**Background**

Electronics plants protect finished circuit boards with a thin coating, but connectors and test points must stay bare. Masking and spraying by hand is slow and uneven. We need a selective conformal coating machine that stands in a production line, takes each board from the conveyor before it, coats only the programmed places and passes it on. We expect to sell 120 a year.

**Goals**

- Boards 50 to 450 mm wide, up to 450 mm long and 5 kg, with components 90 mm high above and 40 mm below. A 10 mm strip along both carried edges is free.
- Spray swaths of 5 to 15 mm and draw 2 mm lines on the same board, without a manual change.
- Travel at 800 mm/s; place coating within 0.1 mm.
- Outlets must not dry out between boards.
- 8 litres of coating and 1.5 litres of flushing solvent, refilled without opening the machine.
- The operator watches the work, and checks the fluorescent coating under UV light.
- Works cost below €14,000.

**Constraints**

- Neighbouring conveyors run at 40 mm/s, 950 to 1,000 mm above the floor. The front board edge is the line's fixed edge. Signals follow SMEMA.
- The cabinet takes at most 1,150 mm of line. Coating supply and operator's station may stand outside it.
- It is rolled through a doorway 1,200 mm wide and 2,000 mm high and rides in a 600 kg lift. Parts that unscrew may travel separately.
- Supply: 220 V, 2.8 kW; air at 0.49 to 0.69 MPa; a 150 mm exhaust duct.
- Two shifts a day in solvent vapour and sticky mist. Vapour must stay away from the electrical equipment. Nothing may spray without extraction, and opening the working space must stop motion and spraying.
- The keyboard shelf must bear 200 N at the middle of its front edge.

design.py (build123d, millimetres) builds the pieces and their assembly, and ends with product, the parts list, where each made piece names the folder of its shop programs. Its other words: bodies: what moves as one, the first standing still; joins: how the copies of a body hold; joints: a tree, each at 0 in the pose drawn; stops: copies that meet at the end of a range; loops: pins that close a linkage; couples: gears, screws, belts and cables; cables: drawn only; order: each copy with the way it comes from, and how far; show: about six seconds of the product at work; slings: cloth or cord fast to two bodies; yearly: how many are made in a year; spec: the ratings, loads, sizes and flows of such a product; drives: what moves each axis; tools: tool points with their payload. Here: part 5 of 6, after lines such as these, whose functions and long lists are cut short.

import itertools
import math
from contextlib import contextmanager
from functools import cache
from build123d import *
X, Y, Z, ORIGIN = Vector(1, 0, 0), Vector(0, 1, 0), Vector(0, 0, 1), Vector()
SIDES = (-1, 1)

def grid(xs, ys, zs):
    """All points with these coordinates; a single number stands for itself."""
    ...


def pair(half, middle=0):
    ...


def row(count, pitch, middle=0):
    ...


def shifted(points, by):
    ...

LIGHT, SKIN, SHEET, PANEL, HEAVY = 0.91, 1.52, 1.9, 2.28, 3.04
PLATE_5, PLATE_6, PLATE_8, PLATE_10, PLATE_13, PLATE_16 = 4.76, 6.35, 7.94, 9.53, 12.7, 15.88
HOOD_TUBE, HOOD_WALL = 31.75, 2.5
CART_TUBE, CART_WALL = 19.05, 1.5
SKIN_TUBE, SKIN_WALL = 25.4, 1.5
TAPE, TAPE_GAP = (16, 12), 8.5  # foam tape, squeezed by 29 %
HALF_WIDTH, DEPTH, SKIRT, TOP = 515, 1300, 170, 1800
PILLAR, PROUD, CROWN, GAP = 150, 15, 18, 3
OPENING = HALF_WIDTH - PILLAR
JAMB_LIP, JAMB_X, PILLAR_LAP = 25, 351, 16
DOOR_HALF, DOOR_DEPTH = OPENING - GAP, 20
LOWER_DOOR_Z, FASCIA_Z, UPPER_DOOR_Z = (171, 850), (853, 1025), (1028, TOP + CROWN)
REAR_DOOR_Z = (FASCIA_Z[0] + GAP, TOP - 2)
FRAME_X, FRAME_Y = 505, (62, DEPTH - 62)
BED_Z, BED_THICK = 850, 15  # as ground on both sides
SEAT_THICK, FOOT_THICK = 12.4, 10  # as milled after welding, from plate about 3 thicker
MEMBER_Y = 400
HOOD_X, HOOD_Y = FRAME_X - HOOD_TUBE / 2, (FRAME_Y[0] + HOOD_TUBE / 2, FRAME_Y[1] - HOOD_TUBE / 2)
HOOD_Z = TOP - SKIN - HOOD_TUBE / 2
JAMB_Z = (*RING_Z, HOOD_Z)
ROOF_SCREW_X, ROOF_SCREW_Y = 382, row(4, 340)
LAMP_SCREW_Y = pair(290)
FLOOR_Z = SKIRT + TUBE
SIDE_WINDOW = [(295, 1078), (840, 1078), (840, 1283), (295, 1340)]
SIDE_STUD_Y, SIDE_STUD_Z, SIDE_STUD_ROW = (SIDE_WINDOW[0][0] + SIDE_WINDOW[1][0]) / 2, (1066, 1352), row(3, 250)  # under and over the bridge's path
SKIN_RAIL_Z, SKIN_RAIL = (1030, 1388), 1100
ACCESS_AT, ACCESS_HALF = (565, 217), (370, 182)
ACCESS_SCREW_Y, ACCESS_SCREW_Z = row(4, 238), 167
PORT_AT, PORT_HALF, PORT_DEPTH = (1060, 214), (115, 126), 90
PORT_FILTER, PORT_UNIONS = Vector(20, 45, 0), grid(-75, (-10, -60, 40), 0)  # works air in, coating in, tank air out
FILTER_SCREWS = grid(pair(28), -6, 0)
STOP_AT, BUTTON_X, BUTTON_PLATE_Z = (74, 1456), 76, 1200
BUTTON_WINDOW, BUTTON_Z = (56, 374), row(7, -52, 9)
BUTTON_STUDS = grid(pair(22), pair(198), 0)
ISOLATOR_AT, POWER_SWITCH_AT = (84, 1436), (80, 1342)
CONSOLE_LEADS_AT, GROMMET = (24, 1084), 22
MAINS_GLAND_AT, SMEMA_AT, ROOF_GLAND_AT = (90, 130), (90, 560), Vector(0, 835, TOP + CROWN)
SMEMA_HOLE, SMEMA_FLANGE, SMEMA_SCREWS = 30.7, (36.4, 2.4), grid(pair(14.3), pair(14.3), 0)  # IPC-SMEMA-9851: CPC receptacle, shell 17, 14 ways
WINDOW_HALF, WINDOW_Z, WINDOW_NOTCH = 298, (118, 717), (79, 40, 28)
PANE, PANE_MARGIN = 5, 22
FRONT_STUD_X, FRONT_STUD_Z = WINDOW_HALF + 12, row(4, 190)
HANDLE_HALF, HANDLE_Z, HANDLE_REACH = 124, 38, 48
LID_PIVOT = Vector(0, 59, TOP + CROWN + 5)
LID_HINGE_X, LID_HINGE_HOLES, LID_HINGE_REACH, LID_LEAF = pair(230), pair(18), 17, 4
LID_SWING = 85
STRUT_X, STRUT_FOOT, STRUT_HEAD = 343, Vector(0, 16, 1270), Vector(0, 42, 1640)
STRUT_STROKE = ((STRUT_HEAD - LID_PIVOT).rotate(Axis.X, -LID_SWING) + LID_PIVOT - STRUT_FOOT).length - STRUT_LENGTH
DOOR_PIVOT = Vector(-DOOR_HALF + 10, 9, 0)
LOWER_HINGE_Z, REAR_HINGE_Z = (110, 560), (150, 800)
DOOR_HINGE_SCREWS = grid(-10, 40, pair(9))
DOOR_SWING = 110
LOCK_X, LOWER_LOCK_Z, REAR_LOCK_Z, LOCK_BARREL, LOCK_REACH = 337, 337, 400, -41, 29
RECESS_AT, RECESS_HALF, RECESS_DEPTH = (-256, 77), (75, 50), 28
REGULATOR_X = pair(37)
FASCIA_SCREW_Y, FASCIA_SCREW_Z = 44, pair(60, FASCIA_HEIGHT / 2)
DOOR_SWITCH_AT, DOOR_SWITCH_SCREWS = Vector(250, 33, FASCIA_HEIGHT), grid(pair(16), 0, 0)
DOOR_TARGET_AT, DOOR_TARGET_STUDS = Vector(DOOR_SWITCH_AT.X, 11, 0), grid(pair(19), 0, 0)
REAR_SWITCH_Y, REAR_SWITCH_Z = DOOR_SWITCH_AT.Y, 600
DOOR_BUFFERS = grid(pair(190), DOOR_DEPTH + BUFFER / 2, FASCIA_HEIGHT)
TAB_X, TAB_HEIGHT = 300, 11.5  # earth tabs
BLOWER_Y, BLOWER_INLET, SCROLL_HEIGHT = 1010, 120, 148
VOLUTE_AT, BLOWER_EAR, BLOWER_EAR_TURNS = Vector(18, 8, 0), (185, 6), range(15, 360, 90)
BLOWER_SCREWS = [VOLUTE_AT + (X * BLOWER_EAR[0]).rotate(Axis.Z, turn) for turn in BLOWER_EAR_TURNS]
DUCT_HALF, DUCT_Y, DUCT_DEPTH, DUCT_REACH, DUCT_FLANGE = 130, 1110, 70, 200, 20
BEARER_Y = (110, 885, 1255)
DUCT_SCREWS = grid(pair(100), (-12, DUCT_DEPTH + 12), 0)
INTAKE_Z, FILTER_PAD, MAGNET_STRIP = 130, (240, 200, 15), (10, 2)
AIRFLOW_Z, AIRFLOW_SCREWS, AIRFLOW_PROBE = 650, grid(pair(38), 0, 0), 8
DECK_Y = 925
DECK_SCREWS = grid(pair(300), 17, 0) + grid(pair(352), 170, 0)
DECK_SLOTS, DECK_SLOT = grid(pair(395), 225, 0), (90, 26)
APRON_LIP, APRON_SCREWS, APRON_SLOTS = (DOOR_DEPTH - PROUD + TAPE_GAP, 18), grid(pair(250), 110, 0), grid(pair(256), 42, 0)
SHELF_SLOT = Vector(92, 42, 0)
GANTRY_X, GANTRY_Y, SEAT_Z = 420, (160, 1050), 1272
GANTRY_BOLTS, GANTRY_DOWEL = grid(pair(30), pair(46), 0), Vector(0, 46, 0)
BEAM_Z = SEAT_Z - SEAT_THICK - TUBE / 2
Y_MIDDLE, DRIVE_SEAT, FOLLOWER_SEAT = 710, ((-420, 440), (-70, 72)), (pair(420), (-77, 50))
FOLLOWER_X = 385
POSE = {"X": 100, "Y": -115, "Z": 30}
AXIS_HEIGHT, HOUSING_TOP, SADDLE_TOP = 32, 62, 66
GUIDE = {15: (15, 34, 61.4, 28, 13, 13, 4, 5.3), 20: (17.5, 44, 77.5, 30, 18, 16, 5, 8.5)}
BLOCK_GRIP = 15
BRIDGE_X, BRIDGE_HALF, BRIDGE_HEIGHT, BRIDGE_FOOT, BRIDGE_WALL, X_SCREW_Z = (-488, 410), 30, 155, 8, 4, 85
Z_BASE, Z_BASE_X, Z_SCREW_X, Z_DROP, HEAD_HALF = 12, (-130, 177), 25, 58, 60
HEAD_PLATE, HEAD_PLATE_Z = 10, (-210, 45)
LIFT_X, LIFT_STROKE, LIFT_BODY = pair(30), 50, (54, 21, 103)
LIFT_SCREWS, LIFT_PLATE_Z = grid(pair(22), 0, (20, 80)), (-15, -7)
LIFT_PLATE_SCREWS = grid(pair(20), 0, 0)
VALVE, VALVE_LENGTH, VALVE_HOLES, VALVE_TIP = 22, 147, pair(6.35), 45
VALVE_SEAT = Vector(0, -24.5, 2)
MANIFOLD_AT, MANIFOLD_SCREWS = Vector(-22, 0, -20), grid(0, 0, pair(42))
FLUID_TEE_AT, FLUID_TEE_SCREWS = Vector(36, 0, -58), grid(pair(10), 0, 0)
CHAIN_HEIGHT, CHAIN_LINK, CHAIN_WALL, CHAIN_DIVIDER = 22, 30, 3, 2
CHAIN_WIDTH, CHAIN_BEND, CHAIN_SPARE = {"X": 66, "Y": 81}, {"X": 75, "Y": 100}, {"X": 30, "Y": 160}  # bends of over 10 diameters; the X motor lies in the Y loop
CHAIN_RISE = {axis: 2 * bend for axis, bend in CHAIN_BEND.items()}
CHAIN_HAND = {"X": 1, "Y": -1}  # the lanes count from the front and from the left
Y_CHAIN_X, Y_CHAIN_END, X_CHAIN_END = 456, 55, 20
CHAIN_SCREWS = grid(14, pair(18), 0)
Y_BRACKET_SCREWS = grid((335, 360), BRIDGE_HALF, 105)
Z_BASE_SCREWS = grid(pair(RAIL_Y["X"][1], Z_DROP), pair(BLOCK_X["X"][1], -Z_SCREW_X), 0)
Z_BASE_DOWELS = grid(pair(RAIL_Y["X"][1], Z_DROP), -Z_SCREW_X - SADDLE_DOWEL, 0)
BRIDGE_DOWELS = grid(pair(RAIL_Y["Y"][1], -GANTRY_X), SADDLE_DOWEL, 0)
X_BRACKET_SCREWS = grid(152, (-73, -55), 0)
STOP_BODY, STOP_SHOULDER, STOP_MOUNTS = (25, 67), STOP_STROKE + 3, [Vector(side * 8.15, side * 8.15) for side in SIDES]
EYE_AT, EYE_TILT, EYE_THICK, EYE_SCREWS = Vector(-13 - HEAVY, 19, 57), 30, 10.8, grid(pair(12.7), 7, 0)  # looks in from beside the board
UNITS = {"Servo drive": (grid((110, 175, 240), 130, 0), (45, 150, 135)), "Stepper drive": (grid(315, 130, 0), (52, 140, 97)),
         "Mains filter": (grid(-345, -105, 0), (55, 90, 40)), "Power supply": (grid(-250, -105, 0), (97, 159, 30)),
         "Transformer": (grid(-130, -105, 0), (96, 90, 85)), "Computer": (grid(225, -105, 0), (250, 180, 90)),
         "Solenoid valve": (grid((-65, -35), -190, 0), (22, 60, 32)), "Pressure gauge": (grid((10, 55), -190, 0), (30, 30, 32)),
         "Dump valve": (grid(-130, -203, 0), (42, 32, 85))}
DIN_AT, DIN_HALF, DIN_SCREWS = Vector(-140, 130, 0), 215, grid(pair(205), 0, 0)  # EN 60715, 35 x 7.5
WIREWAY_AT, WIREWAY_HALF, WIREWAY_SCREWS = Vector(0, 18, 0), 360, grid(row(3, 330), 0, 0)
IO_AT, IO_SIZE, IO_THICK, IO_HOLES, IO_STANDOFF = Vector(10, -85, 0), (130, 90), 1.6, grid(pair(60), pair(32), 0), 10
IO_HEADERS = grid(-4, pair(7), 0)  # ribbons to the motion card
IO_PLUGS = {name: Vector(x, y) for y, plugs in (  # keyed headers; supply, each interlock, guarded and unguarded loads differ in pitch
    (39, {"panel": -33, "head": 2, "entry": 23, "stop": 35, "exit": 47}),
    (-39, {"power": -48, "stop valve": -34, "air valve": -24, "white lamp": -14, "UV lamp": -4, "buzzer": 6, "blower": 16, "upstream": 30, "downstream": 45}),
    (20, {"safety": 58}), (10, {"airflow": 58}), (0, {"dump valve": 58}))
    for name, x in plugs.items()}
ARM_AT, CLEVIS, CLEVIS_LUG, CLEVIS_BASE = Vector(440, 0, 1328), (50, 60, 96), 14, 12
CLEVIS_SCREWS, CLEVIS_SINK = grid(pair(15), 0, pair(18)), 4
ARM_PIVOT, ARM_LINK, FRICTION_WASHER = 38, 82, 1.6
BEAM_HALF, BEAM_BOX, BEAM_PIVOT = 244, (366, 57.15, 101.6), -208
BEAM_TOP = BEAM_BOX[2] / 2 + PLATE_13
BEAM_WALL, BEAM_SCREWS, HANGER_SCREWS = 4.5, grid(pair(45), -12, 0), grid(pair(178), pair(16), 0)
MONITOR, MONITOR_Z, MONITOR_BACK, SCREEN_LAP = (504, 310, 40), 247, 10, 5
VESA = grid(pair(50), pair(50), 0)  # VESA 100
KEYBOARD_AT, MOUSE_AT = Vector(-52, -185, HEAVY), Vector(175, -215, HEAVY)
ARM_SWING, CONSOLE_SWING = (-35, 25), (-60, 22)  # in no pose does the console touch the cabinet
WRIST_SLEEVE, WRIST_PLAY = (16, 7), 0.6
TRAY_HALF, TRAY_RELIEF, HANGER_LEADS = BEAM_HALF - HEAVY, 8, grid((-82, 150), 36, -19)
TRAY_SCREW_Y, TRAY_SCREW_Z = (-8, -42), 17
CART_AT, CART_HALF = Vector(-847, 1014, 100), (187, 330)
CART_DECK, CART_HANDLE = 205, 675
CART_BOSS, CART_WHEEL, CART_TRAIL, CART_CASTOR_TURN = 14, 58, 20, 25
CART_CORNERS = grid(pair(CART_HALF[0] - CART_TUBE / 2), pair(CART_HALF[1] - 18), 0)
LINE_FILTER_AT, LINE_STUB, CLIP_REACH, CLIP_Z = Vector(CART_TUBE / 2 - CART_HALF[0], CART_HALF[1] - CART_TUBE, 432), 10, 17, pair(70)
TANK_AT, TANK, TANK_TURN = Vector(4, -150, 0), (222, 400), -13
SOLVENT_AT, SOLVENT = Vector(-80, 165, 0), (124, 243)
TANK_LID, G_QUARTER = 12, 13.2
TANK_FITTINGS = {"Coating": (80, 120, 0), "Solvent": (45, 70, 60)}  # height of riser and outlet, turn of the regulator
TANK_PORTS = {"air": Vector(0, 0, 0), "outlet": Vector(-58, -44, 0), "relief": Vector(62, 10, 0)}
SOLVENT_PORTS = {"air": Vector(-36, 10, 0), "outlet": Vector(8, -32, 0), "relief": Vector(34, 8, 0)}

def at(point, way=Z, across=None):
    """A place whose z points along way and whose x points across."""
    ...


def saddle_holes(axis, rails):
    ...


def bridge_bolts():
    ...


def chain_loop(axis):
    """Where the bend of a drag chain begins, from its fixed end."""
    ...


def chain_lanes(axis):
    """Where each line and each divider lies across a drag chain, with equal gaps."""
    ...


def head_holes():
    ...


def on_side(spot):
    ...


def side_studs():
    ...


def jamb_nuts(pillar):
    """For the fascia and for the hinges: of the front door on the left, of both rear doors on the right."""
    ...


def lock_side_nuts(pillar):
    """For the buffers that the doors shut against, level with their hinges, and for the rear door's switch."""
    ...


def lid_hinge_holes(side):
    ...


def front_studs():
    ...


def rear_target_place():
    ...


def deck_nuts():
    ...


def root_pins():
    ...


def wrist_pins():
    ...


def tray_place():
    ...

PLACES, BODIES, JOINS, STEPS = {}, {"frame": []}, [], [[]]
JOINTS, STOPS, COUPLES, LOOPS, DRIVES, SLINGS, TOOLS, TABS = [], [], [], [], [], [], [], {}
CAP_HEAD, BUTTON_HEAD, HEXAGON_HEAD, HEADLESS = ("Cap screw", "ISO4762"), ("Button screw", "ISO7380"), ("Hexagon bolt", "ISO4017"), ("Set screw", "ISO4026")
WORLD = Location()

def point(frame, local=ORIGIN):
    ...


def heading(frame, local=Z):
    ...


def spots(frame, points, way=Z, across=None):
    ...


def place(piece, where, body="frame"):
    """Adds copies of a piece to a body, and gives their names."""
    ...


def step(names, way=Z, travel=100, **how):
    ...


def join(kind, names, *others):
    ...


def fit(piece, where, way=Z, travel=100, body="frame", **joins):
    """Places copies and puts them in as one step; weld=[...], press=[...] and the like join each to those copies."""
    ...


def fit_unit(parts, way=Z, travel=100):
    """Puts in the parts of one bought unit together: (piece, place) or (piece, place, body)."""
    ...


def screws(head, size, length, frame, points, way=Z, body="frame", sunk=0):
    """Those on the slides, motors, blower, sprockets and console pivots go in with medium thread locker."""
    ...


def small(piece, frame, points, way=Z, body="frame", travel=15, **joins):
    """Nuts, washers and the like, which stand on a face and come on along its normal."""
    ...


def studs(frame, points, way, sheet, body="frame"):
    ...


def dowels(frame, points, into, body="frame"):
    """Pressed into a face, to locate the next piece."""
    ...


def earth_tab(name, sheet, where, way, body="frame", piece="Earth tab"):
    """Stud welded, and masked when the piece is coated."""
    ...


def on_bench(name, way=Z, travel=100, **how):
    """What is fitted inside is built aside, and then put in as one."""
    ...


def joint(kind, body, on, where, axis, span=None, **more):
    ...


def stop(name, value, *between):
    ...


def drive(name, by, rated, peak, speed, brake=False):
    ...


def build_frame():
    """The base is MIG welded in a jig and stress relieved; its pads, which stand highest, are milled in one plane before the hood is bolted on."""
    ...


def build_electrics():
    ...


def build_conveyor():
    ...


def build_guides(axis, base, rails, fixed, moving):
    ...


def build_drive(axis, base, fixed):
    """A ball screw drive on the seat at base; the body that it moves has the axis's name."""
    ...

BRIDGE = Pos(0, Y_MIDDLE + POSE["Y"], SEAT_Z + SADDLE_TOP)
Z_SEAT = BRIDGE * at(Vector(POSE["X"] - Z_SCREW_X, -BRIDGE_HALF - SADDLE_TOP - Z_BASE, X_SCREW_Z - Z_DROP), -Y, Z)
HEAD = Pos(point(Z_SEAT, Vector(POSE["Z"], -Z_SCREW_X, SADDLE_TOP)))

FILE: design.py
Y_CHAIN = at(Vector(Y_CHAIN_X, Y_MIDDLE + Y_CHAIN_END, SEAT_Z), Z, Y)
X_CHAIN = BRIDGE * Pos(X_CHAIN_END, 0, BRIDGE_HEIGHT)


def build_robot():
    seats = [at(Vector(x, Y_MIDDLE, SEAT_Z), Z, Y) for x in pair(GANTRY_X)]
    with on_bench("gantry", path=[Z * 290, X * 1100]):  # MIG welded and stress relieved
        tie = fit("Gantry tie", Pos(0, GANTRY_Y[1], BEAM_Z))
        for side, plate, where in zip(SIDES, ("Drive seat", "Follower seat"), seats):
            beam = fit("Gantry beam", Pos(side * GANTRY_X, sum(GANTRY_Y) / 2, BEAM_Z) * Rot(0, 0, 90), X * side, weld=tie)
            for y in GANTRY_Y:
                post = fit("Gantry post", Pos(side * GANTRY_X, y, BED_Z + FOOT_THICK), -Z, weld=beam)
                fit("Gantry foot", Pos(side * GANTRY_X, y, BED_Z), -Z, weld=post)
            fit(plate, where, weld=beam)
    for foot in grid(pair(GANTRY_X), GANTRY_Y, BED_Z + FOOT_THICK):
        screws(CAP_HEAD, 10, 25, Pos(foot), GANTRY_BOLTS)
    build_drive("Y", seats[0], "frame")
    follower = seats[1] * Pos(0, GANTRY_X - FOLLOWER_X)
    build_guides("Y", follower, [0], "frame", "Y")
    riser = follower * Pos(POSE["Y"], 0)
    fit("Follower riser", riser, Z, 50, "Y")
    screws(CAP_HEAD, 5, 20, riser, shifted(saddle_holes("Y", [0]), Z * (GUIDE[20][3] + BLOCK_GRIP)), Z, "Y", SADDLE_TOP)
    dowels(BRIDGE, BRIDGE_DOWELS, "Y saddle-1", "Y")
    fit("Bridge", BRIDGE, Z, 100, "Y")
    screws(CAP_HEAD, 6, 20, BRIDGE, bridge_bolts(), Z, "Y")
    build_drive("X", BRIDGE * at(Vector(0, -BRIDGE_HALF, X_SCREW_Z), -Y), "Y")
    dowels(Z_SEAT, shifted(Z_BASE_DOWELS, Z * -Z_BASE), "X saddle-1", "X")
    fit("Z base", Z_SEAT, -Y, 30, "X")
    screws(CAP_HEAD, 6, 16, Z_SEAT, shifted(Z_BASE_SCREWS, Z * -7), Z, "X")
    build_drive("Z", Z_SEAT, "X")
    for axis, where, fixed, frame, holes, way in (("Y", Y_CHAIN, "frame", BRIDGE, shifted(Y_BRACKET_SCREWS, Y * HEAVY), Y),
                                                  ("X", X_CHAIN, "Y", Z_SEAT, shifted(X_BRACKET_SCREWS, Z * (-Z_BASE - HEAVY)), -Z)):
        end = where * Pos(POSE[axis], 0, CHAIN_RISE[axis])
        with on_bench(f"{axis} chain bracket", Y, 30):
            bracket = fit(f"{axis} chain bracket", BRIDGE if axis == "Y" else end, body=axis)
            small("Clinch nut M4", end, shifted(CHAIN_SCREWS, Z * -HEAVY), -Z, axis, press=bracket)
        screws(BUTTON_HEAD, 4, 10, frame, holes, way, axis)
        chain = place(f"{axis} drag chain", where, fixed)
        step(chain, in_place="threaded")
        screws(BUTTON_HEAD, 4, 8, where, shifted(CHAIN_SCREWS, Z * 3), Z, fixed, CHAIN_HEIGHT)
        screws(BUTTON_HEAD, 4, 8, end, shifted(CHAIN_SCREWS, Z * 3), Z, axis, CHAIN_HEIGHT)
        next(j for j in JOINTS if j["name"] == axis)["flexes"] = chain[0]
    fit("Head plate", HEAD, -Y, 30, "Z")
    screws(CAP_HEAD, 5, 20, HEAD, head_holes(), -Y, "Z")
    manifold = HEAD * Pos(MANIFOLD_AT - Y * HEAD_PLATE)
    fit("Solenoid manifold", manifold, -Y, 30, "Z")
    screws(CAP_HEAD, 4, 20, manifold, shifted(MANIFOLD_SCREWS, Y * -12), -Y, "Z")
    tee = HEAD * Pos(FLUID_TEE_AT - Y * HEAD_PLATE)
    fit("Fluid tee", tee, -Y, 30, "Z")
    screws(CAP_HEAD, 4, 40, tee, shifted(FLUID_TEE_SCREWS, Y * -32), -Y, "Z")
    for x, kind in zip(LIFT_X, ("Spray", "Needle")):
        lift, body = HEAD * Pos(x, -HEAD_PLATE - LIFT_BODY[1] / 2, HEAD_PLATE_Z[0]), f"{kind.lower()} lift"
        cylinder = fit_unit([("Lift cylinder", lift, "Z"), ("Lift rods", lift, body)], -Y, 40)
        screws(CAP_HEAD, 4, 25, lift, shifted(LIFT_SCREWS, Y * (4 - LIFT_BODY[1] / 2)), -Y, "Z")
        bracket = lift * Pos(0, 0, LIFT_PLATE_Z[0])
        fit("Valve bracket", bracket, -Y, 40, body)
        screws(CAP_HEAD, 4, 16, bracket, shifted(LIFT_PLATE_SCREWS, Z * -8), -Z, body)
        valve = bracket * Pos(VALVE_SEAT + Vector(0, -VALVE / 2, 3))
        nozzle, _ = fit_unit([(f"{kind} valve", valve, body), (f"{kind} actuator", valve, body)], -Y, 40)
        screws(CAP_HEAD, 4, 30, valve, grid(VALVE_HOLES, -VALVE / 2, 0), -Y, body)
        joint("slide", body, "Z", lift.position, Z, [-LIFT_STROKE, 0])
        drive(body, cylinder, 145, 205, 200)  # rod side, at 0.49 and 0.69 MPa
        for end in (-LIFT_STROKE, 0):
            stop(body, end, *cylinder)
        TOOLS.append({"on": nozzle, "at": point(valve, Z * -VALVE_TIP), "payload_kg": 2})


def build_floor():
    """The grommets are packed with sealing putty once the leads are in"""
    deck = Pos(0, DECK_Y, BED_Z)
    with on_bench("deck", path=[Z * 320, Y * -20, X * 1100]):
        sheet = fit("Deck", deck)
        small("Clinch nut M4", deck, deck_nuts(), -Z, press=sheet)
    screws(BUTTON_HEAD, 4, 10, deck, shifted(DECK_SCREWS, Z * SKIN))
    small("Deck grommet", deck, DECK_SLOTS, snap=sheet)
    for k, piece in enumerate(("Front apron", "Rear apron")):
        end = Pos(0, DEPTH * k, BED_Z) * Rot(0, 0, 180 * k)
        fit(piece, end * Pos(0, 0, SKIN * k), Z, 40)
        screws(BUTTON_HEAD, 4, 8, end, shifted(APRON_SCREWS, Z * SKIN * (k + 1)))
    fit("Apron seal", Pos(0, APRON_LIP[0], BED_Z + 1), -Y, 30, glue=["Front apron-1"])
    small("Deck grommet", Pos(0, 0, BED_Z), APRON_SLOTS, snap=["Front apron-1"])


def build_exhaust():
    duct = Pos(0, DUCT_Y, BED_Z + SKIN)
    switch = duct * at(Vector(0, DUCT_DEPTH, AIRFLOW_Z), Y)
    with on_bench("duct", Z, 1000):  # TIG welded
        front = fit("Duct front", duct)
        cheeks = [fit("Duct cheek", duct * Pos(side * (DUCT_HALF + SKIN / 2), 0), X * side, weld=front)[0] for side in SIDES]
        back = fit("Duct back", duct, Y, weld=cheeks)
        small("Rivet nut M4", switch, AIRFLOW_SCREWS, crimp=back)
    for flange in (DUCT_SCREWS[::2], DUCT_SCREWS[1::2]):
        screws(BUTTON_HEAD, 4, 8, duct, shifted(flange, Z * SKIN), sunk=60)
    fit("Airflow switch", switch, Y, 50)
    screws(BUTTON_HEAD, 4, 16, switch, shifted(AIRFLOW_SCREWS, Z * 3))
    magnet, fleece = (place(piece, duct * at(Z * INTAKE_Z, -Y)) for piece in ("Filter magnet", "Filter pad"))
    step(magnet + fleece, path=[Y * -5, X * 700])
    join("glue", fleece, *magnet)
    join("magnet", magnet, *front)
    for x, piece in zip(pair(ROOF_SCREW_X), ("White lamp", "UV lamp")):
        lamp = at(Vector(x, DEPTH / 2, HOOD_Z - HOOD_TUBE / 2), -Z)
        fit(piece, lamp, -Z, 30)
        screws(BUTTON_HEAD, 4, 16, lamp, grid(0, LAMP_SCREW_Y, 3))


def panel_device(parts, face, thread, behind):
    """A device that comes through a panel from the front, and its nut at that depth behind."""
    fit_unit([(piece, face) for piece in parts], heading(face), 45)
    small(f"Panel nut M{thread}", face, [Z * -behind], -Z, travel=40)


PORT = at(Vector(SKIN + PORT_DEPTH - HALF_WIDTH, PORT_AT[0], PORT_AT[1] + SKIRT), -X, -Y)


def access_place(side):
    return at(Vector(side * HALF_WIDTH, 0, SKIRT) + on_side(ACCESS_AT), X * side, Y * side)


def through_access(start):
    """The way out of the bay from behind a door, through the nearer access opening."""
    (y, z), reach = ACCESS_AT, ACCESS_HALF[0] - 25
    return [Y * (y + math.copysign(reach, start.Y - y) - start.Y), Z * (SKIRT + z - start.Z), X * math.copysign(300, start.X)]


def build_access_panels():
    for side, hand in zip(SIDES, ("left", "right")):
        with on_bench(f"{hand} panel", X * side, 20):
            earth_tab(f"{hand} panel", *fit("Access panel", access_place(side)), Vector(side * (HALF_WIDTH - SKIN), 240, 420), X * -side)
        screws(BUTTON_HEAD, 4, 6, access_place(side), grid(ACCESS_SCREW_Y, pair(ACCESS_SCREW_Z), 0))


def build_side(side):
    hand, out = {-1: "Left", 1: "Right"}[side], X * side
    corner = Pos(side * HALF_WIDTH, 0, SKIRT)

    def pillar(spot, y=0):
        return corner * at(Vector(-side * spot[0], y, spot[1]), Y if y > DEPTH / 2 else -Y)

    with on_bench(f"{hand.lower()} side", path=[Z * 25, out * 250]):  # lifted over the feet's stems
        skin, pillars, shelves = fit(f"{hand} skin", corner), [], []
        for k, name in enumerate((f"{hand} front", f"{hand} rear")):
            where, inward = corner * Pos(0, DEPTH * k) * Rot(0, 0, 180 * k), side * SIDES[k]
            pillars.append(fit(f"{name} pillar", where, Y * SIDES[k], weld=skin))  # spot welded
            shelves += fit(("Front shelf", "Rear shelf")[k], at(Vector(side * HALF_WIDTH, DEPTH * k, BED_Z + SKIN / 2), Z * inward, -out), -Y * SIDES[k], weld=pillars[k])  # TIG tacks
            for size, nuts in ((5, jamb_nuts(name)), (4, lock_side_nuts(name))):
                if nuts:
                    small(f"Clinch nut M{size}", where, [Vector(inward * (p.X - SKIN), p.Y, p.Z) for p in nuts], X * -inward, press=pillars[k])
        fit("Skin rail", spots(corner, grid(-side * (SKIN + SKIN_TUBE / 2), DEPTH / 2, SKIN_RAIL_Z), Z, Y), -out, 200, weld=skin)  # stitch welded
        fit("Side seal", Pos(side * (HALF_WIDTH - SKIN), DEPTH / 2, BED_Z + 4 - TAPE[0]) * Rot(0, 0, -90 * side), -out, 200, glue=skin)
        front = pillars[0]
        for edge in (access_place(side) * Rot(0, 0, turn) * Pos(0, ACCESS_SCREW_Z, -SKIN) for turn in (0, 180)):
            ledge = fit("Access ledge", edge, -out, 200, weld=skin)  # spot welded
            small("Clinch nut M4", edge, grid(ACCESS_SCREW_Y, 0, -PANEL), -Z, press=ledge)
        earth_tab(f"{hand.lower()} skin", *skin, Vector(side * (HALF_WIDTH - SKIN), 150, 335), -out)
        doubler = fit("Strut pad", Pos(STRUT_FOOT + out * (OPENING - HEAVY / 2)), -out, 30, weld=front)
        fit("Pillar pin", at(STRUT_FOOT + out * STRUT_X, -out), -out, 30, weld=doubler)
        if side < 0:
            recess = fit("Port recess", PORT, X, 200, weld=skin)  # TIG tacks
            small("Clinch nut M4", PORT, shifted(FILTER_SCREWS, PORT_FILTER), -Z, press=recess)
        else:
            fit("Pillar doubler", Pos(ARM_AT + Y * SKIN), Y, 100, weld=front)
        studs(corner, side_studs(), -out, skin)
        fit("Side window", corner * Pos(on_side(SIDE_WINDOW[0]) - out * (SKIN + PANE / 2)), -out, 200)
        fit("Side strip", spots(corner, grid(-side * (SKIN + PANE), SIDE_STUD_Y, SIDE_STUD_Z), -out, Z), -out, 200)
        small("Nut M4", corner, shifted(side_studs(), -out * (2 * SKIN + PANE)), -out)
        fit("Deck grommet", Pos(side * (HALF_WIDTH - SHELF_SLOT.X), SHELF_SLOT.Y, BED_Z), Z, 15, snap=shelves[:1])
        socket = pillar(SMEMA_AT, DEPTH)
        small("Clinch nut M3", socket, shifted(SMEMA_SCREWS, Z * -SKIN), -Z, press=pillars[1])
        fit("SMEMA socket", socket, Y, 30)
        screws(BUTTON_HEAD, 3, 8, socket, shifted(SMEMA_SCREWS, Z * SMEMA_FLANGE[1]))
        if side < 0:
            fit("Air filter", PORT * Pos(PORT_FILTER + Z * SKIN), out, 100)
            screws(BUTTON_HEAD, 4, 8, PORT, shifted(FILTER_SCREWS, PORT_FILTER + Z * (SKIN + 2)))
            for union in PORT_UNIONS:
                panel_device(["Bulkhead union"], PORT * Pos(union + Z * SKIN), 12, SKIN)
            plate = pillar((BUTTON_X, BUTTON_PLATE_Z), SKIN)
            studs(plate, shifted(BUTTON_STUDS, Z * SKIN), -Z, front)
            fit("Button plate", plate, Y, 100)
            small("Nut M4", plate, shifted(BUTTON_STUDS, Z * -SKIN), -Z)
            buttons = [[f"{colour} button", f"{colour} cap"] for colour in ("Red", "Green", "Yellow", "Yellow", "Yellow", "White")]
            for parts, z in zip(buttons + [["Selector", "Selector knob"]], BUTTON_Z):
                panel_device(parts, plate * Pos(0, z), 22, SKIN)
            fit("Stop guard", pillar(STOP_AT), -Y, 20)
            panel_device(["Stop button"], pillar(STOP_AT, -2), 22, SKIN + 2)
        else:
            fit_unit([("Isolator front", pillar(ISOLATOR_AT)), ("Isolator knob", pillar(ISOLATOR_AT))], -Y, 30)
            small("Isolator contacts", pillar(ISOLATOR_AT), [Z * -SKIN], -Z, travel=80)
            fit("Legend ring", pillar(POWER_SWITCH_AT), -Y, 20)
            panel_device(["Selector", "Selector knob"], pillar(POWER_SWITCH_AT, -1), 22, SKIN + 1)
            fit("Grommet", pillar(CONSOLE_LEADS_AT), -Y, 15, snap=front)
            panel_device(["Mains gland"], pillar(MAINS_GLAND_AT, DEPTH), 20, SKIN)
    for end, y in zip(SIDES, FRAME_Y):
        screws(BUTTON_HEAD, 5, 16, WORLD, grid(side * JAMB_X, y + end * SKIN, JAMB_Z), Y * end)


def build_roof():
    scroll, ceiling = Pos(0, BLOWER_Y, TOP + CROWN), TOP + CROWN - SHEET
    with on_bench("roof", Z, 60):
        roof = fit("Roof", Pos(0, DEPTH / 2, TOP))
        small("Clinch nut M5", WORLD, shifted(lid_hinge_holes(1) + shifted(BLOWER_SCREWS, scroll.position), Z * -SHEET), -Z, press=roof)
        fit("Roof bearer", [Pos(0, y, ceiling - CART_TUBE / 2) for y in BEARER_Y], -Z, 30, weld=roof)  # stitch welded
        earth_tab("roof", *roof, Vector(-325, 150, ceiling), -Z)
        fit("Duct seal", Pos(0, DUCT_Y, ceiling), -Z, 30, glue=roof)
        panel_device(["Roof gland"], Pos(ROOF_GLAND_AT), 16, SHEET)
    screws(BUTTON_HEAD, 5, 16, Pos(0, DEPTH / 2, TOP + SHEET), grid(pair(ROOF_SCREW_X), ROOF_SCREW_Y, 0))
    motor = scroll * Pos(0, 0, SCROLL_HEIGHT)
    blower = fit_unit([("Blower scroll", scroll), ("Blower motor", motor), ("Blower impeller", motor, "blower")])
    screws(CAP_HEAD, 5, 12, scroll, shifted(BLOWER_SCREWS, Z * BLOWER_EAR[1]))
    for x in LID_HINGE_X:
        fit_unit([("Roof leaf", Pos(LID_PIVOT + X * x)), ("Door leaf", Pos(LID_PIVOT + X * x), "upper door")], Z, 20)
    for side, body in ((1, "frame"), (-1, "upper door")):
        screws(BUTTON_HEAD, 5, 10, WORLD, shifted(lid_hinge_holes(side), Z * LID_LEAF), Z, body)
    joint("hinge", "blower", "frame", motor.position, Z)
    drive("blower", blower[1:], 1.26, 2.8, 16800)

def build_fascia():
    """Gives a buffer that the upper door shuts against."""
    face = Pos(0, -PROUD, FASCIA_Z[0])
    sides = [(X * side, grid(side * OPENING, FASCIA_SCREW_Y + PROUD, FASCIA_SCREW_Z)) for side in SIDES]
    with on_bench("fascia", -Y, 120):
        fascia = fit("Fascia", face)
        recess = face * at(Vector(RECESS_AT[0], SKIN + RECESS_DEPTH, RECESS_AT[1]), -Y)
        fit("Regulator recess", recess, Y, weld=fascia)  # TIG tacks
        switch = face * Pos(DOOR_SWITCH_AT)
        small("Clinch nut M4", face, shifted(shifted(DOOR_SWITCH_SCREWS, DOOR_SWITCH_AT) + DOOR_BUFFERS, Z * -SKIN), -Z, press=fascia)
        buffers = small("Door buffer", face, DOOR_BUFFERS)
        screws(BUTTON_HEAD, 4, 10, face, shifted(DOOR_BUFFERS, Z * 6), sunk=4)
        fit("Regulator plate", recess * Pos(0, 0, SKIN), -Y, 40)
        fit("Regulator", spots(recess, grid(REGULATOR_X, 0, 0)), Y, 60)
        small("Panel nut M28", recess, grid(REGULATOR_X, 0, 2 * SKIN), travel=40)
        fit("Door switch", switch, Z, 20)
        screws(BUTTON_HEAD, 4, 20, switch, shifted(DOOR_SWITCH_SCREWS, Z * 13))
    for out, holes in sides:
        screws(BUTTON_HEAD, 5, 10, face, shifted(holes, -out * SKIN), -out)
    return buffers[0]


def door_target(target, door, body):
    studs(target, DOOR_TARGET_STUDS, Z, door, body)
    fit("Door target", target * Pos(0, 0, SKIN), heading(target), 15, body)
    small("Nut M4", target, shifted(DOOR_TARGET_STUDS, Z * (SKIN + 5)), Z, body)


def build_swing_door(name, piece, face, hinge_z, lock_z, tab_z=230):
    out, latch = heading(face, -Y), f"{name} latch"
    pivots = [face * Pos(DOOR_PIVOT + Z * z) for z in hinge_z]
    jamb = face * Pos(OPENING, 0)
    buffers = small("Door buffer", jamb, grid(0, DOOR_BUFFERS[0].Y, hinge_z), -X)
    screws(BUTTON_HEAD, 4, 10, jamb, grid(-6, DOOR_BUFFERS[0].Y, hinge_z), -X, sunk=4)
    guards_robot = piece == "Rear door"
    if guards_robot:
        switch = jamb * at(Vector(0, REAR_SWITCH_Y, REAR_SWITCH_Z), -X, Z)
        fit("Door switch", switch, heading(switch), 20)
        screws(BUTTON_HEAD, 4, 20, switch, shifted(DOOR_SWITCH_SCREWS, Z * 13))
    with on_bench(name, out, 100):
        door = fit(piece, face, body=name)
        earth_tab(name, *door, point(face, Vector(-TAB_X, SKIN, tab_z)), -out, name)
        for pivot in pivots:
            arm, fork = fit_unit([("Hinge arm", pivot), ("Hinge fork", pivot, name)], -out, 40)
            join("weld", [fork], *door)
        if guards_robot:
            door_target(face * rear_target_place(), door, name)
        lock = face * at(Vector(LOCK_X, 0, lock_z), -Y)
        key = lock * Pos(0, LOCK_BARREL)
        parts = fit_unit([("Lock case", lock, name), ("Lock barrel", key, latch)], out, 40)
        fit("Lock clamp", lock, -out, 30, name)
        screws(BUTTON_HEAD, 4, 10, lock, grid(0, pair(15, 15), -19), -Z, name)
    across, tongue = heading(face, X) * 45, key * Pos(0, 0, -LOCK_REACH)

    def from_inside(names, where, *path):
        way_out = [] if guards_robot else through_access(where.position + sum(path, ORIGIN))
        STEPS[-1][-1] = {"put": names, "path": [*path, *way_out]}

    for pivot in pivots:
        from_inside(screws(BUTTON_HEAD, 5, 10, pivot, DOOR_HINGE_SCREWS, X), pivot * Pos(DOOR_HINGE_SCREWS[0]), across)
    from_inside(fit("Lock tongue", tongue, body=latch), tongue, -out * 3, -across)
    from_inside(small("Washer M4", tongue, [Z * -HEAVY], -Z, latch), tongue, -out * 3, -across)
    from_inside(screws(BUTTON_HEAD, 4, 10, tongue, [Z * (-HEAVY - 0.8)], -Z, latch), tongue, -out * 13, -across)
    joint("hinge", name, "frame", pivots[0].position, -Z, [0, DOOR_SWING], after={latch: 90})
    joint("hinge", latch, name, key.position, -out, [0, 90], holds_by=parts)
    stop(name, 0, *door, buffers[0])
    stop(name, DOOR_SWING, *door, arm)


def build_upper_door(buffer):
    face, name = Pos(0, -PROUD, UPPER_DOOR_Z[0]), "upper door"
    with on_bench(name, -Y, 120):
        door = fit("Upper door", face, body=name)
        for side in SIDES:
            lug = fit("Strut lug", Pos(STRUT_HEAD + X * side * (DOOR_HALF - SKIN - HEAVY / 2)), Y, 40, name, weld=door)
            fit("Door pin", at(STRUT_HEAD + X * side * STRUT_X, -X * side), -X * side, 20, name, weld=lug)
        small("Clinch nut M5", WORLD, shifted(lid_hinge_holes(-1), Z * -SKIN), -Z, name, press=door)
        studs(face, front_studs(), Y, door, name)
        earth_tab(name, *door, Vector(-160, 20, TOP + CROWN - SKIN), -Z, name)
        door_target(face * Pos(DOOR_TARGET_AT), door, name)
        pane = face * Pos(0, SKIN, sum(WINDOW_Z) / 2)
        fit("Front window", pane, Y, 80, name)
        fit("Front strip", spots(pane, grid(pair(FRONT_STUD_X), PANE, 0), Y), Y, 80, name)
        small("Nut M4", face, shifted(front_studs(), Y * (2 * SKIN + PANE)), Y, name)
        posts = [face * at(Vector(side * HANDLE_HALF, 0, HANDLE_Z), -Y, -X * side) for side in SIDES]
        fit_unit([("Handle post", posts, name), ("Handle bar", face * at(Vector(4 - HANDLE_HALF, -HANDLE_REACH, HANDLE_Z), X), name)], -Y, 20)
        screws(BUTTON_HEAD, 6, 12, face, grid(pair(HANDLE_HALF), SKIN, HANDLE_Z), Y, name)
    line = (STRUT_HEAD - STRUT_FOOT).normalized()
    for side, hand in zip(SIDES, ("left", "right")):
        foot, head, inward = STRUT_FOOT + X * side * STRUT_X, STRUT_HEAD + X * side * STRUT_X, -X * side
        strut = place("Strut rod", at(foot, line), f"{hand} strut rod") + place("Strut tube", at(head, -line), f"{hand} strut tube")
        step(strut, path=[inward * 40, Y * 120, Z * 600])
        for end, body in ((foot, "frame"), (head, name)):
            fit("E clip", at(end + inward * 4.12, inward, -Y), Y, 12, body)
        joint("hinge", f"{hand} strut rod", "frame", foot, X)
        joint("slide", f"{hand} strut tube", f"{hand} strut rod", (foot + head) / 2, line, [0, STRUT_STROKE])
        LOOPS.append({"between": [f"{hand} strut tube", name], "at": head, "axis": X})
    joint("hinge", name, "frame", LID_PIVOT, -X, [0, LID_SWING], holds_by=strut)  # the gas in both struts holds it up
    stop(name, 0, *door, buffer)
    stop(name, LID_SWING, *strut)


BEAM = Pos(ARM_AT + Vector(-BEAM_PIVOT, -ARM_PIVOT - ARM_LINK))


def build_console():
    clevis = Pos(ARM_AT)
    root = clevis * Pos(0, -ARM_PIVOT)
    wrist = root * Pos(0, -ARM_LINK)
    fit("Arm clevis", clevis, -Y, 30)
    screws(CAP_HEAD, 6, 16, clevis, shifted(CLEVIS_SCREWS, Y * (CLEVIS_SINK - CLEVIS_BASE)), -Y)
    with on_bench("arm link", -Y, 60):  # TIG welded
        web = fit("Link web", root, body="arm")
        barrels = fit("Root barrel", root, Y, 30, "arm", weld=web) + fit("Wrist barrel", wrist * Pos(0, 0, -WRIST_PLAY / 2), -Y, 30, "arm", weld=web)
    gap = CLEVIS[2] / 2 - CLEVIS_LUG
    washers = fit("Friction washer", spots(root, grid(0, 0, (-gap, gap - FRICTION_WASHER))), X, 40)
    screws(CAP_HEAD, 8, 80, root, [Z * (CLEVIS[2] / 2 - 10)])
    joint("hinge", "arm", "frame", root.position, Z, ARM_SWING, holds_by=[washers[0], barrels[0]])
    for swing, pin in zip(ARM_SWING, fit("Dowel 6x24", spots(clevis, root_pins()), -Z, 30, press=["Arm clevis-1"])):
        stop("arm", swing, *web, pin)
    with on_bench("console", -Y, 80):
        box = fit("Beam box", BEAM, body="console")
        fit("Upper chord", BEAM * Pos(0, 0, BEAM_BOX[2] / 2), Z, 20, "console", weld=box)  # TIG welded and dressed flush
        fit("Lower chord", BEAM * Pos(0, 0, -BEAM_TOP), -Z, 20, "console", weld=box)
    stack = BEAM_BOX[2] / 2 - WRIST_PLAY
    washers = fit("Friction washer", spots(wrist, grid(0, 0, (-BEAM_BOX[2] / 2, stack - FRICTION_WASHER))), -X, 50, "console")
    small("Wrist sleeve", wrist, [Z * stack], Z, "console")
    screws(CAP_HEAD, 8, 120, wrist, [Z * (stack + WRIST_SLEEVE[1])], Z, "console")
    joint("hinge", "console", "arm", wrist.position, Z, CONSOLE_SWING, holds_by=[washers[0], barrels[1]])
    for swing, pin in zip(reversed(CONSOLE_SWING), fit("Dowel 6x24", spots(BEAM, shifted(wrist_pins(), Z * -BEAM_TOP)), -Z, 30, "console", press=["Lower chord-1"])):
        stop("console", swing, *web, pin)
    fit("Tray hanger", BEAM * Pos(0, 0, -BEAM_TOP), -Z, 20, "console")
    screws(BUTTON_HEAD, 5, 12, BEAM, shifted(HANGER_SCREWS, Z * (-BEAM_TOP - HEAVY)), -Z, "console")
    shelf = BEAM * tray_place()
    fit("Keyboard tray", shelf, -Z, 70, "console")
    for side in SIDES:
        screws(BUTTON_HEAD, 4, 10, shelf, grid(side * BEAM_HALF, TRAY_SCREW_Y, TRAY_SCREW_Z), X * side, "console")
        small("Nut M4", shelf, grid(side * (TRAY_HALF - HEAVY), TRAY_SCREW_Y, TRAY_SCREW_Z), -X * side, "console")
    fit("Monitor post", BEAM * Pos(0, 0, BEAM_TOP), Z, 20, "console")
    screws(BUTTON_HEAD, 5, 12, BEAM, shifted(BEAM_SCREWS, Z * (BEAM_TOP + PLATE_5)), Z, "console")
    monitor = BEAM * at(Vector(0, MONITOR_BACK, MONITOR_Z), -Y)
    fit_unit([("Monitor", monitor, "console"), ("Screen", monitor, "console")], -Y, 30)
    screws(BUTTON_HEAD, 4, 12, monitor, shifted(VESA, Z * -PLATE_5), -Z, "console")
    fit("Keyboard", shelf * Pos(KEYBOARD_AT), Z, 30, "console", rests=["Keyboard tray-1"])
    fit("Mouse", shelf * Pos(MOUSE_AT), Z, 30, "console", rests=["Keyboard tray-1"])


def tank_top(spot, size):
    return Pos(CART_AT + spot + Z * (CART_TUBE + SKIN + size[1])) * Rot(0, 0, TANK_TURN)


def build_trolley():
    cart, (half, length), middle = Pos(CART_AT), CART_HALF, CART_TUBE / 2
    with on_bench("trolley", -X, 100):  # TIG welded and brushed
        bars = fit("Trolley bar", spots(cart, grid(0, pair(length - middle), middle)))
        sills = [fit("Trolley sill", cart * Pos(side * (half - middle), 0, middle) * Rot(0, 0, 90), X * side, weld=bars)[0] for side in SIDES]
        uprights = [fit("Trolley upright", cart * Pos(side * (half - middle), length - middle, CART_TUBE), weld=[sill])[0] for side, sill in zip(SIDES, sills)]
        fit("Trolley bar", cart * Pos(0, length - middle, CART_HANDLE - middle), weld=uprights)
        floor = fit("Trolley floor", cart * Pos(0, 0, CART_TUBE), weld=sills)
        ends = fit("Trolley end", spots(cart, grid(0, (-length, length - CART_TUBE - SKIN), CART_TUBE)), weld=sills)
        fit("Trolley deck", cart, Z, 700, weld=ends)
        fit("Trolley back", cart * Pos(0, length), Y, weld=uprights)
        earth_tab("trolley", *floor, CART_AT + Vector(140, 130, CART_TUBE), -Z, piece="Stainless earth tab")
        for corner in CART_CORNERS:
            fit("Castor boss", cart * at(corner, -Z), -Z, 20, weld=[sills[corner.X > 0]])
        clips = fit("Hose clip", spots(cart, shifted(grid(0, 0, CLIP_Z), LINE_FILTER_AT)), -Y, 30, weld=uprights[:1])
        fit("Line filter", cart * Pos(LINE_FILTER_AT - Y * CLIP_REACH), -Y, 30, snap=clips)
        for k, corner in enumerate(CART_CORNERS):
            castor, wheel = cart * Pos(corner - Z * CART_BOSS) * Rot(0, 0, CART_CASTOR_TURN), f"trolley wheel {k + 1}"
            axle = castor * Pos(-CART_TRAIL, 0, CART_BOSS + CART_WHEEL / 2 - CART_AT.Z)
            fit_unit([("Trolley castor", castor), ("Trolley wheel", axle, wheel)], -Z, 20)
            joint("hinge", wheel, "frame", axle.position, heading(axle, Y))
        for kind, spot, size, ports in (("Coating", TANK_AT, TANK, TANK_PORTS), ("Solvent", SOLVENT_AT, SOLVENT, SOLVENT_PORTS)):
            rim = tank_top(spot, size)
            bolts = [rim * Rot(0, 0, turn) * Pos(size[0] / 2 + 25, 0) for turn in range(0, 360, 90)]
            tank, *_ = fit_unit([(f"{kind} tank", rim * Pos(0, 0, -size[1])), (f"{kind} lid", rim), (f"{kind} swing bolt", bolts)], Z, 250)
            join("rests", [tank], *floor)
            air, outlet, relief = (rim * Pos(p + Z * TANK_LID) for p in ports.values())
            fit(f"{kind} outlet", outlet, Z, 15)
            fit_unit([("Relief valve", relief), ("Relief cap", relief)], Z, 15)
            fit(f"{kind} riser", air, Z, 15)
            fit("Tank regulator", air * Pos(0, 0, TANK_FITTINGS[kind][0] + 20) * Rot(0, 0, TANK_FITTINGS[kind][2]), Z, 15)


build_frame()
build_electrics()
build_conveyor()
build_floor()
build_robot()
build_exhaust()
for hand in SIDES:
    build_side(hand)
BACK = Pos(0, DEPTH + PROUD) * Rot(0, 0, 180)
build_swing_door("lower door", "Lower door", Pos(0, -PROUD, LOWER_DOOR_Z[0]), LOWER_HINGE_Z, LOWER_LOCK_Z)
build_swing_door("lower rear door", "Lower door", BACK * Pos(0, 0, LOWER_DOOR_Z[0]), LOWER_HINGE_Z, LOWER_LOCK_Z)
build_swing_door("upper rear door", "Rear door", BACK * Pos(0, 0, REAR_DOOR_Z[0]), REAR_HINGE_Z, REAR_LOCK_Z, 730)
build_access_panels()
build_upper_door(build_fascia())
build_roof()
build_console()
build_trolley()


# ======================================================================== Leads and hoses
# Leads end in plugs or ferrules and are tied to the frame; hoses branch in push-in tees. These are not drawn
CABLES, WIREWAY_LANES = [], itertools.cycle(itertools.product((0, -5, 5), (16, 22, 28, 34, 40)))
POWER, MOTOR, ENCODER, SIGNAL, EARTH = "black rubber", "#e07820 plastic", "#2f8f4f plastic", "grey plastic", "#a8c030 plastic"
AIR, FLUID = "#3a8fd8 plastic", "#e8e8e2 plastic"
TRUNK_X, TRUNK_Z, PILLAR_Y, RISER_Y = 418, 740, 44, DECK_Y + DECK_SLOTS[0].Y
HEAD_LOOP_X, HEAD_LOOP_Z, BEHIND_SEAT = POSE["X"] + 82, 1390, RISER_Y + 18
SUPPLY_TEE, AIR_TEE = (-348, 520, TRUNK_Z - 4), (-330, 470, TRUNK_Z + 8)  # before and after the dump valve


def lead(d, finish, *way):
    """Straight runs between corners (x, y, z), bent to 3.5 diameters or to a fourth number; a body's name holds for the corners after it."""
    corners, body = [], "frame"
    for item in way:
        if isinstance(item, str):
            body = item
        else:
            x, y, z, bend, *_ = *item, 3.5 * d
            corners.append((body, Vector(x, y, z), bend))
    runs = [b[1] - a[1] for a, b in zip(corners, corners[1:])]
    through = [[corners[0][0], corners[0][1], runs[0].normalized()]]
    for (body, corner, bend), before, after in zip(corners[1:], runs, runs[1:]):
        room = [run.length * (0.9 if run is runs[0] or run is runs[-1] else 0.49) for run in (before, after)]
        reach = min(bend * max(math.tan(math.radians(before.get_angle(after)) / 2), 0.5), *room)
        through += [[body, corner + run.normalized() * side * reach, run.normalized()] for side, run in zip(SIDES, (before, after))]
    CABLES.append({"d": d, "finish": finish, "through": through + [[corners[-1][0], corners[-1][1], runs[-1].normalized()]]})


def on(copy, *corners):
    """Corners given in a copy's own coordinates."""
    piece, number = copy.rsplit("-", 1)
    return [(*point(PLACES[piece][int(number) - 1], Vector(*c[:3])), *c[3:]) for c in corners]


def on_plate(*corners):
    return on("Electrical plate-1", *corners)


def io_plug(name):
    """From the nearest slot of the wireway over the board and down into a plug."""
    u, v, _ = IO_AT + IO_PLUGS[name]
    return [(20 * round(u / 20), -8, 40), (u, v, 44), (u, v, IO_STANDOFF - PANEL + IO_THICK)]


def din_terminal(u):
    return [(u, DIN_AT.Y - 42, 22)]


def computer_port(k, offset=0):
    (middle,), (_, height, _) = UNITS["Computer"]
    u = row(5, 44, middle.X)[k] + offset
    return [(u, middle.Y + height / 2 + 6, 41)]


def wireway_end(side):
    return [(side * TRUNK_X, WIREWAY_AT.Y + 70, 30)]


def wired(start, end):
    """From one terminal along the wireway to another; each is a list of corners that leads from a slot to it."""
    v, w = next(WIREWAY_LANES)
    slot = [(u if abs(u) > WIREWAY_HALF else 20 * round(u / 20), WIREWAY_AT.Y + v, w) for u in (start[0][0], end[0][0])]
    return on_plate(*reversed(start), *slot, *end)


def to_trunk(terminal, side, lane=0):
    """Out of the wireway's end, and up to the looms under the frame's upper rails."""
    return [*wired(terminal, wireway_end(side))[:-1], (side * (TRUNK_X + lane), MEMBER_Y - 48, TRUNK_Z)]


def to_pillar(terminal, side, lane, x):
    """Forward into a pillar, and up through the grommet in its shelf."""
    riser = side * (TRUNK_X + lane), PILLAR_Y
    return [*to_trunk(terminal, side, lane), (*riser, TRUNK_Z), (*riser, BED_Z + 40), (side * x, PILLAR_Y, BED_Z + 160)]


def to_deck(x):
    """Back under the bed, and up through a slot of the deck."""
    return [(x, MEMBER_Y + 140, TRUNK_Z), (x, RISER_Y, TRUNK_Z), (x, RISER_Y, BED_Z + 60)]


def to_apron(lane, y, z=TRUNK_Z):
    """Forward under the bed, and up through the front apron's right grommet."""
    x, front, _ = APRON_SLOTS[1] + X * lane
    return [(x, y, z), (x, front, z), (x, front, BED_Z + 30)]


def from_drive(copy, u, v, w):
    """From a socket on a drive's front, over the top of the plate."""
    socket, front = on(copy, (u, v, w), (u, v, w + 36))
    return [socket, front, (*front[:2], TRUNK_Z), (front[0], MEMBER_Y + 60, TRUNK_Z)]


def lay_bay():
    gland_x, gland_z, isolator_x, isolator_z = HALF_WIDTH - MAINS_GLAND_AT[0], SKIRT + MAINS_GLAND_AT[1], HALF_WIDTH - ISOLATOR_AT[0], SKIRT + ISOLATOR_AT[1] - 27
    lead(10, POWER, (gland_x, DEPTH + 70, gland_z), (gland_x, DEPTH - 150, gland_z), (gland_x, DEPTH - 300, FLOOR_Z + 8), (gland_x, PILLAR_Y, FLOOR_Z + 8),
         (isolator_x + 7, PILLAR_Y, isolator_z))
    lead(10, POWER, (isolator_x - 7, PILLAR_Y, isolator_z), (405, PILLAR_Y, TRUNK_Z - 14), (405, 340, TRUNK_Z - 14), *on("Breaker-1", (0, 116, 42), (0, 42, 42)))
    mains_filter, supply, transformer = ([[(u, v, w)] for u in us] for us, v, w in (((-360, -340), -60, 22), ((-280, -220), -25.5, 14), ((-160, -100), -60, 30)))
    for start, end in ((din_terminal(-320), mains_filter[1]), (mains_filter[1], din_terminal(-100)), (din_terminal(-80), din_terminal(-280)),
                       (din_terminal(-100), din_terminal(-340)), (din_terminal(-340), supply[0]), (din_terminal(-80), din_terminal(40)), (din_terminal(60), din_terminal(-180)),
                       (din_terminal(-260), din_terminal(-220)), (din_terminal(-240), din_terminal(20)), (din_terminal(20), transformer[0]),
                       (transformer[1], [(300, 60, 30)]), *((din_terminal(-240), [(u, 55, 30)]) for u in (100, 160, 240))):
        lead(5, POWER, *wired(start, end))
    for start, end in ((supply[1], din_terminal(-40)), (din_terminal(-20), computer_port(0)), (din_terminal(0), io_plug("power")), (din_terminal(-40), din_terminal(-140)),
                       (din_terminal(-140), din_terminal(-260)), (din_terminal(-140), din_terminal(-220)), (io_plug("buzzer"), din_terminal(-120)), (io_plug("blower"), din_terminal(-160)),
                       (din_terminal(-140), io_plug("safety"))):
        lead(3.5, SIGNAL, *wired(start, end))
    for n in (1, 2):
        lead(3, SIGNAL, *on(f"Pressure gauge-{n}", (0, 15, 22), (0, 42, 22)), *on_plate((100, -148, 22)))
    lead(3, SIGNAL, *to_trunk(computer_port(1), -1, 12), *on("Air filter-1", (0, 120, -25), (0, 0, -25), (0, 0, 0)))
    for k, (copy, depth) in enumerate((*((f"Servo drive-{n}", 144) for n in (1, 2, 3)), ("Stepper drive-1", 106))):
        (u, v, w), = computer_port(k + 1)
        lead(5, SIGNAL, *on(copy, (8, -45, depth), (8, -45, 175)), *on_plate((u, v + 2, 175), (u, v - 2, w + 6)))
    for u, v, _ in shifted(IO_HEADERS, IO_AT):
        lead(1.3, SIGNAL, *on_plate((u, v, IO_STANDOFF - PANEL + IO_THICK), (u, v, 60), (100, v, 60)))
    for valve, plug, (x, y, z) in (("Solenoid valve-1", "stop valve", (4.4, 23, 24)), ("Solenoid valve-2", "air valve", (4.4, 23, 24)), ("Dump valve-1", "dump valve", (8.4, 9, 77))):
        for side, core in zip(SIDES, ("red plastic", "black plastic")):
            lead(1.6, core, *on(valve, (x * side, y, z), (x * side, y, z + 20)), *on_plate(*[(u + 1.25 * side, v, w) for u, v, w in io_plug(plug)[1:]]))
    lead(3.5, SIGNAL, *wired(din_terminal(-20), wireway_end(1))[:-1], (410, 350, FLOOR_Z + 5), (410, 800, FLOOR_Z + 5), *on("Bay fan-1", (60, 0, 5)))
    for side, plug, socket in zip(SIDES, ("upstream", "downstream"), ("SMEMA socket-1", "SMEMA socket-2")):
        lead(5, SIGNAL, *to_trunk(io_plug(plug), side, 18), *on(socket, (0, 0, -120), (0, 0, -12)))


def lay_controls():
    button_x, stop_x = HALF_WIDTH - BUTTON_X, HALF_WIDTH - STOP_AT[0]
    lead(7, SIGNAL, *to_pillar(io_plug("panel"), -1, 8, button_x), *on("Selector-1", (0, -20, -39.6)), *on("Red button-1", (0, 0, -39.6)))
    lead(5, SIGNAL, *to_pillar(din_terminal(-140), -1, -6, stop_x - 35), *on("Stop button-1", (35, 0, -30), (7, 0, -30)))
    lead(4, SIGNAL, *to_pillar(din_terminal(-140), 1, -8, 395), *on("Selector-2", (-40, 0, -30), (-7, 0, -30)))
    lead(4, SIGNAL, *to_trunk(din_terminal(-140), -1), (-TRUNK_X, 440, TRUNK_Z), *to_deck(-400), (-390, 1200, 1000), (-325, 1220, 1150), (-325, 1265, 1300),
         *on("Door switch-1", (-70, 0, 7), (-24, 0, 7)))
    lead(4, SIGNAL, *to_trunk(din_terminal(-140), 1), (TRUNK_X, 150, TRUNK_Z), *to_apron(28, 150), *on("Door switch-2", (65, 33, 7), (55, 0, 7), (24, 0, 7)))
    lead(4, SIGNAL, *to_trunk(io_plug("airflow"), -1, 6), (-TRUNK_X - 6, 440, TRUNK_Z), *to_deck(-408), (-380, 1215, 930), *on("Airflow switch-1", (0, 570, 34), (0, 27, 34)))
    for side, plug, lamp in zip(SIDES, ("white lamp", "UV lamp"), ("White lamp-1", "UV lamp-1")):
        lead(4, SIGNAL, *to_trunk(io_plug(plug), side, -8), (side * (TRUNK_X - 8), 440, TRUNK_Z), *to_deck(side * 357), *grid(side * 466, HOOD_Y[1], (BED_Z + 160, HOOD_Z - 32)),
             *on(lamp, (0, -330, 16), (0, 10 - LAMP_SCREW_Y[1], 16)))
    lead(8, POWER, *on("Contactor-3", (0, 42, 42), (0, 130, 42), (0, 130, -80)), *to_deck(-365), *grid(-365, BEHIND_SEAT, (BED_Z + 200, HOOD_Z - 60)), (-300, ROOF_GLAND_AT.Y, HOOD_Z - 40),
         ROOF_GLAND_AT - Z * 70, ROOF_GLAND_AT + Z * 110, *on("Blower motor-1", (8, -112, 20), (62, -85, 48, 40), (84, -69, 98, 30), (58, -69, 98)))
    grommet = Vector(HALF_WIDTH - CONSOLE_LEADS_AT[0], 0, SKIRT + CONSOLE_LEADS_AT[1])
    for d, terminal, offset, rear_x, way in (
            (6, din_terminal(-340), (-3.3, 2), 570, on("Monitor-1", (-78, -250, -40), (-103, -178, -28), (-140, -145, 9), (-140, -110, 9))),
            (6, computer_port(4, 8), (3.3, 2), 780, on("Monitor-1", (132, -250, -40), (122, -178, -28), (92, -145, 9), (92, -110, 9))),
            (3.5, computer_port(3, -9), (-2, -4), 566, on("Tray hanger-1", (*HANGER_LEADS[0],)) + on("Keyboard-1", (-36, 130, 30), (-39, 66, 10))),
            (3.5, computer_port(2, -5), (2, -4), 798, on("Tray hanger-1", (*HANGER_LEADS[1],)) + on("Mouse-1", (-42, 120, 20), (0, 85, 7), (0, 57, 7)))):
        hole = grommet + Vector(offset[0], 0, offset[1])
        lead(d, POWER, *to_pillar(terminal, 1, 14 + offset[0], hole.X), hole + Y * PILLAR_Y, hole - Y * 38, "console", (525, -55, hole.Z - 25, 30), (rear_x, -55, hole.Z), *way)


def lay_conveyor():
    lead(7, MOTOR, *from_drive("Stepper drive-1", -13, 20, 111), *to_deck(364)[:-1], (364, RISER_Y, BED_Z + 160), *on("Stepper motor-1", (68, 56, 95), (68, 0, 95), (68, 0, 53)))
    edge = GANTRY_X + 49.5
    for side, plug, sensor in zip(SIDES, ("entry", "exit"), ("End sensor-1", "End sensor-2")):
        tail = on(sensor, (-38, -4, EYE_THICK / 2), (-15.5, -4, EYE_THICK / 2))
        lead(4, SIGNAL, *to_pillar(io_plug(plug), side, 4, edge)[:-1], (side * edge, PILLAR_Y, BED_Z + 40), (side * edge, 130, BED_Z + 3), (side * edge, 235, BED_Z + 3), *tail)
    lead(4, SIGNAL, *to_trunk(io_plug("stop"), 1, -4), (TRUNK_X - 4, 160, TRUNK_Z), *to_apron(-12, 160), *grid(185, (150, 200), BED_Z + 3),
         *on("Board sensor-1", (-5, -60, -50), (0, 0, -50), (0, 0, -30)))
    for k, z in enumerate((-60, -7)):
        x, y = 170 + 6 * k, 180 - 6 * k
        port = on("Stop cylinder-1", (0, -34, z), (0, -STOP_BODY[0] / 2, z))
        lead(4, AIR, *on("Solenoid valve-1", (0, -20 + 16 * k, 32), (0, -20 + 16 * k, 200)), (x, 180, FLOOR_Z + 30), *grid(TRUNK_X - 14, y, (FLOOR_Z + 30, TRUNK_Z + 8)),
             *to_apron(8 * k - 30, y, TRUNK_Z + 8), *grid(x, (150, 200), BED_Z + 3), (x, 245, port[0][2]), (x, *port[0][1:]), *port)


def through_chain(frame, axis, line):
    """From the fixed end round the bend to the moving end."""
    bend, lane, middle = CHAIN_BEND[axis], CHAIN_HAND[axis] * chain_lanes(axis)[line], CHAIN_HEIGHT / 2
    lower, upper = ((*point(frame, Vector(chain_loop(axis) - bend, lane, z)), bend) for z in (middle, middle + CHAIN_RISE[axis]))
    return [lower, axis, upper]
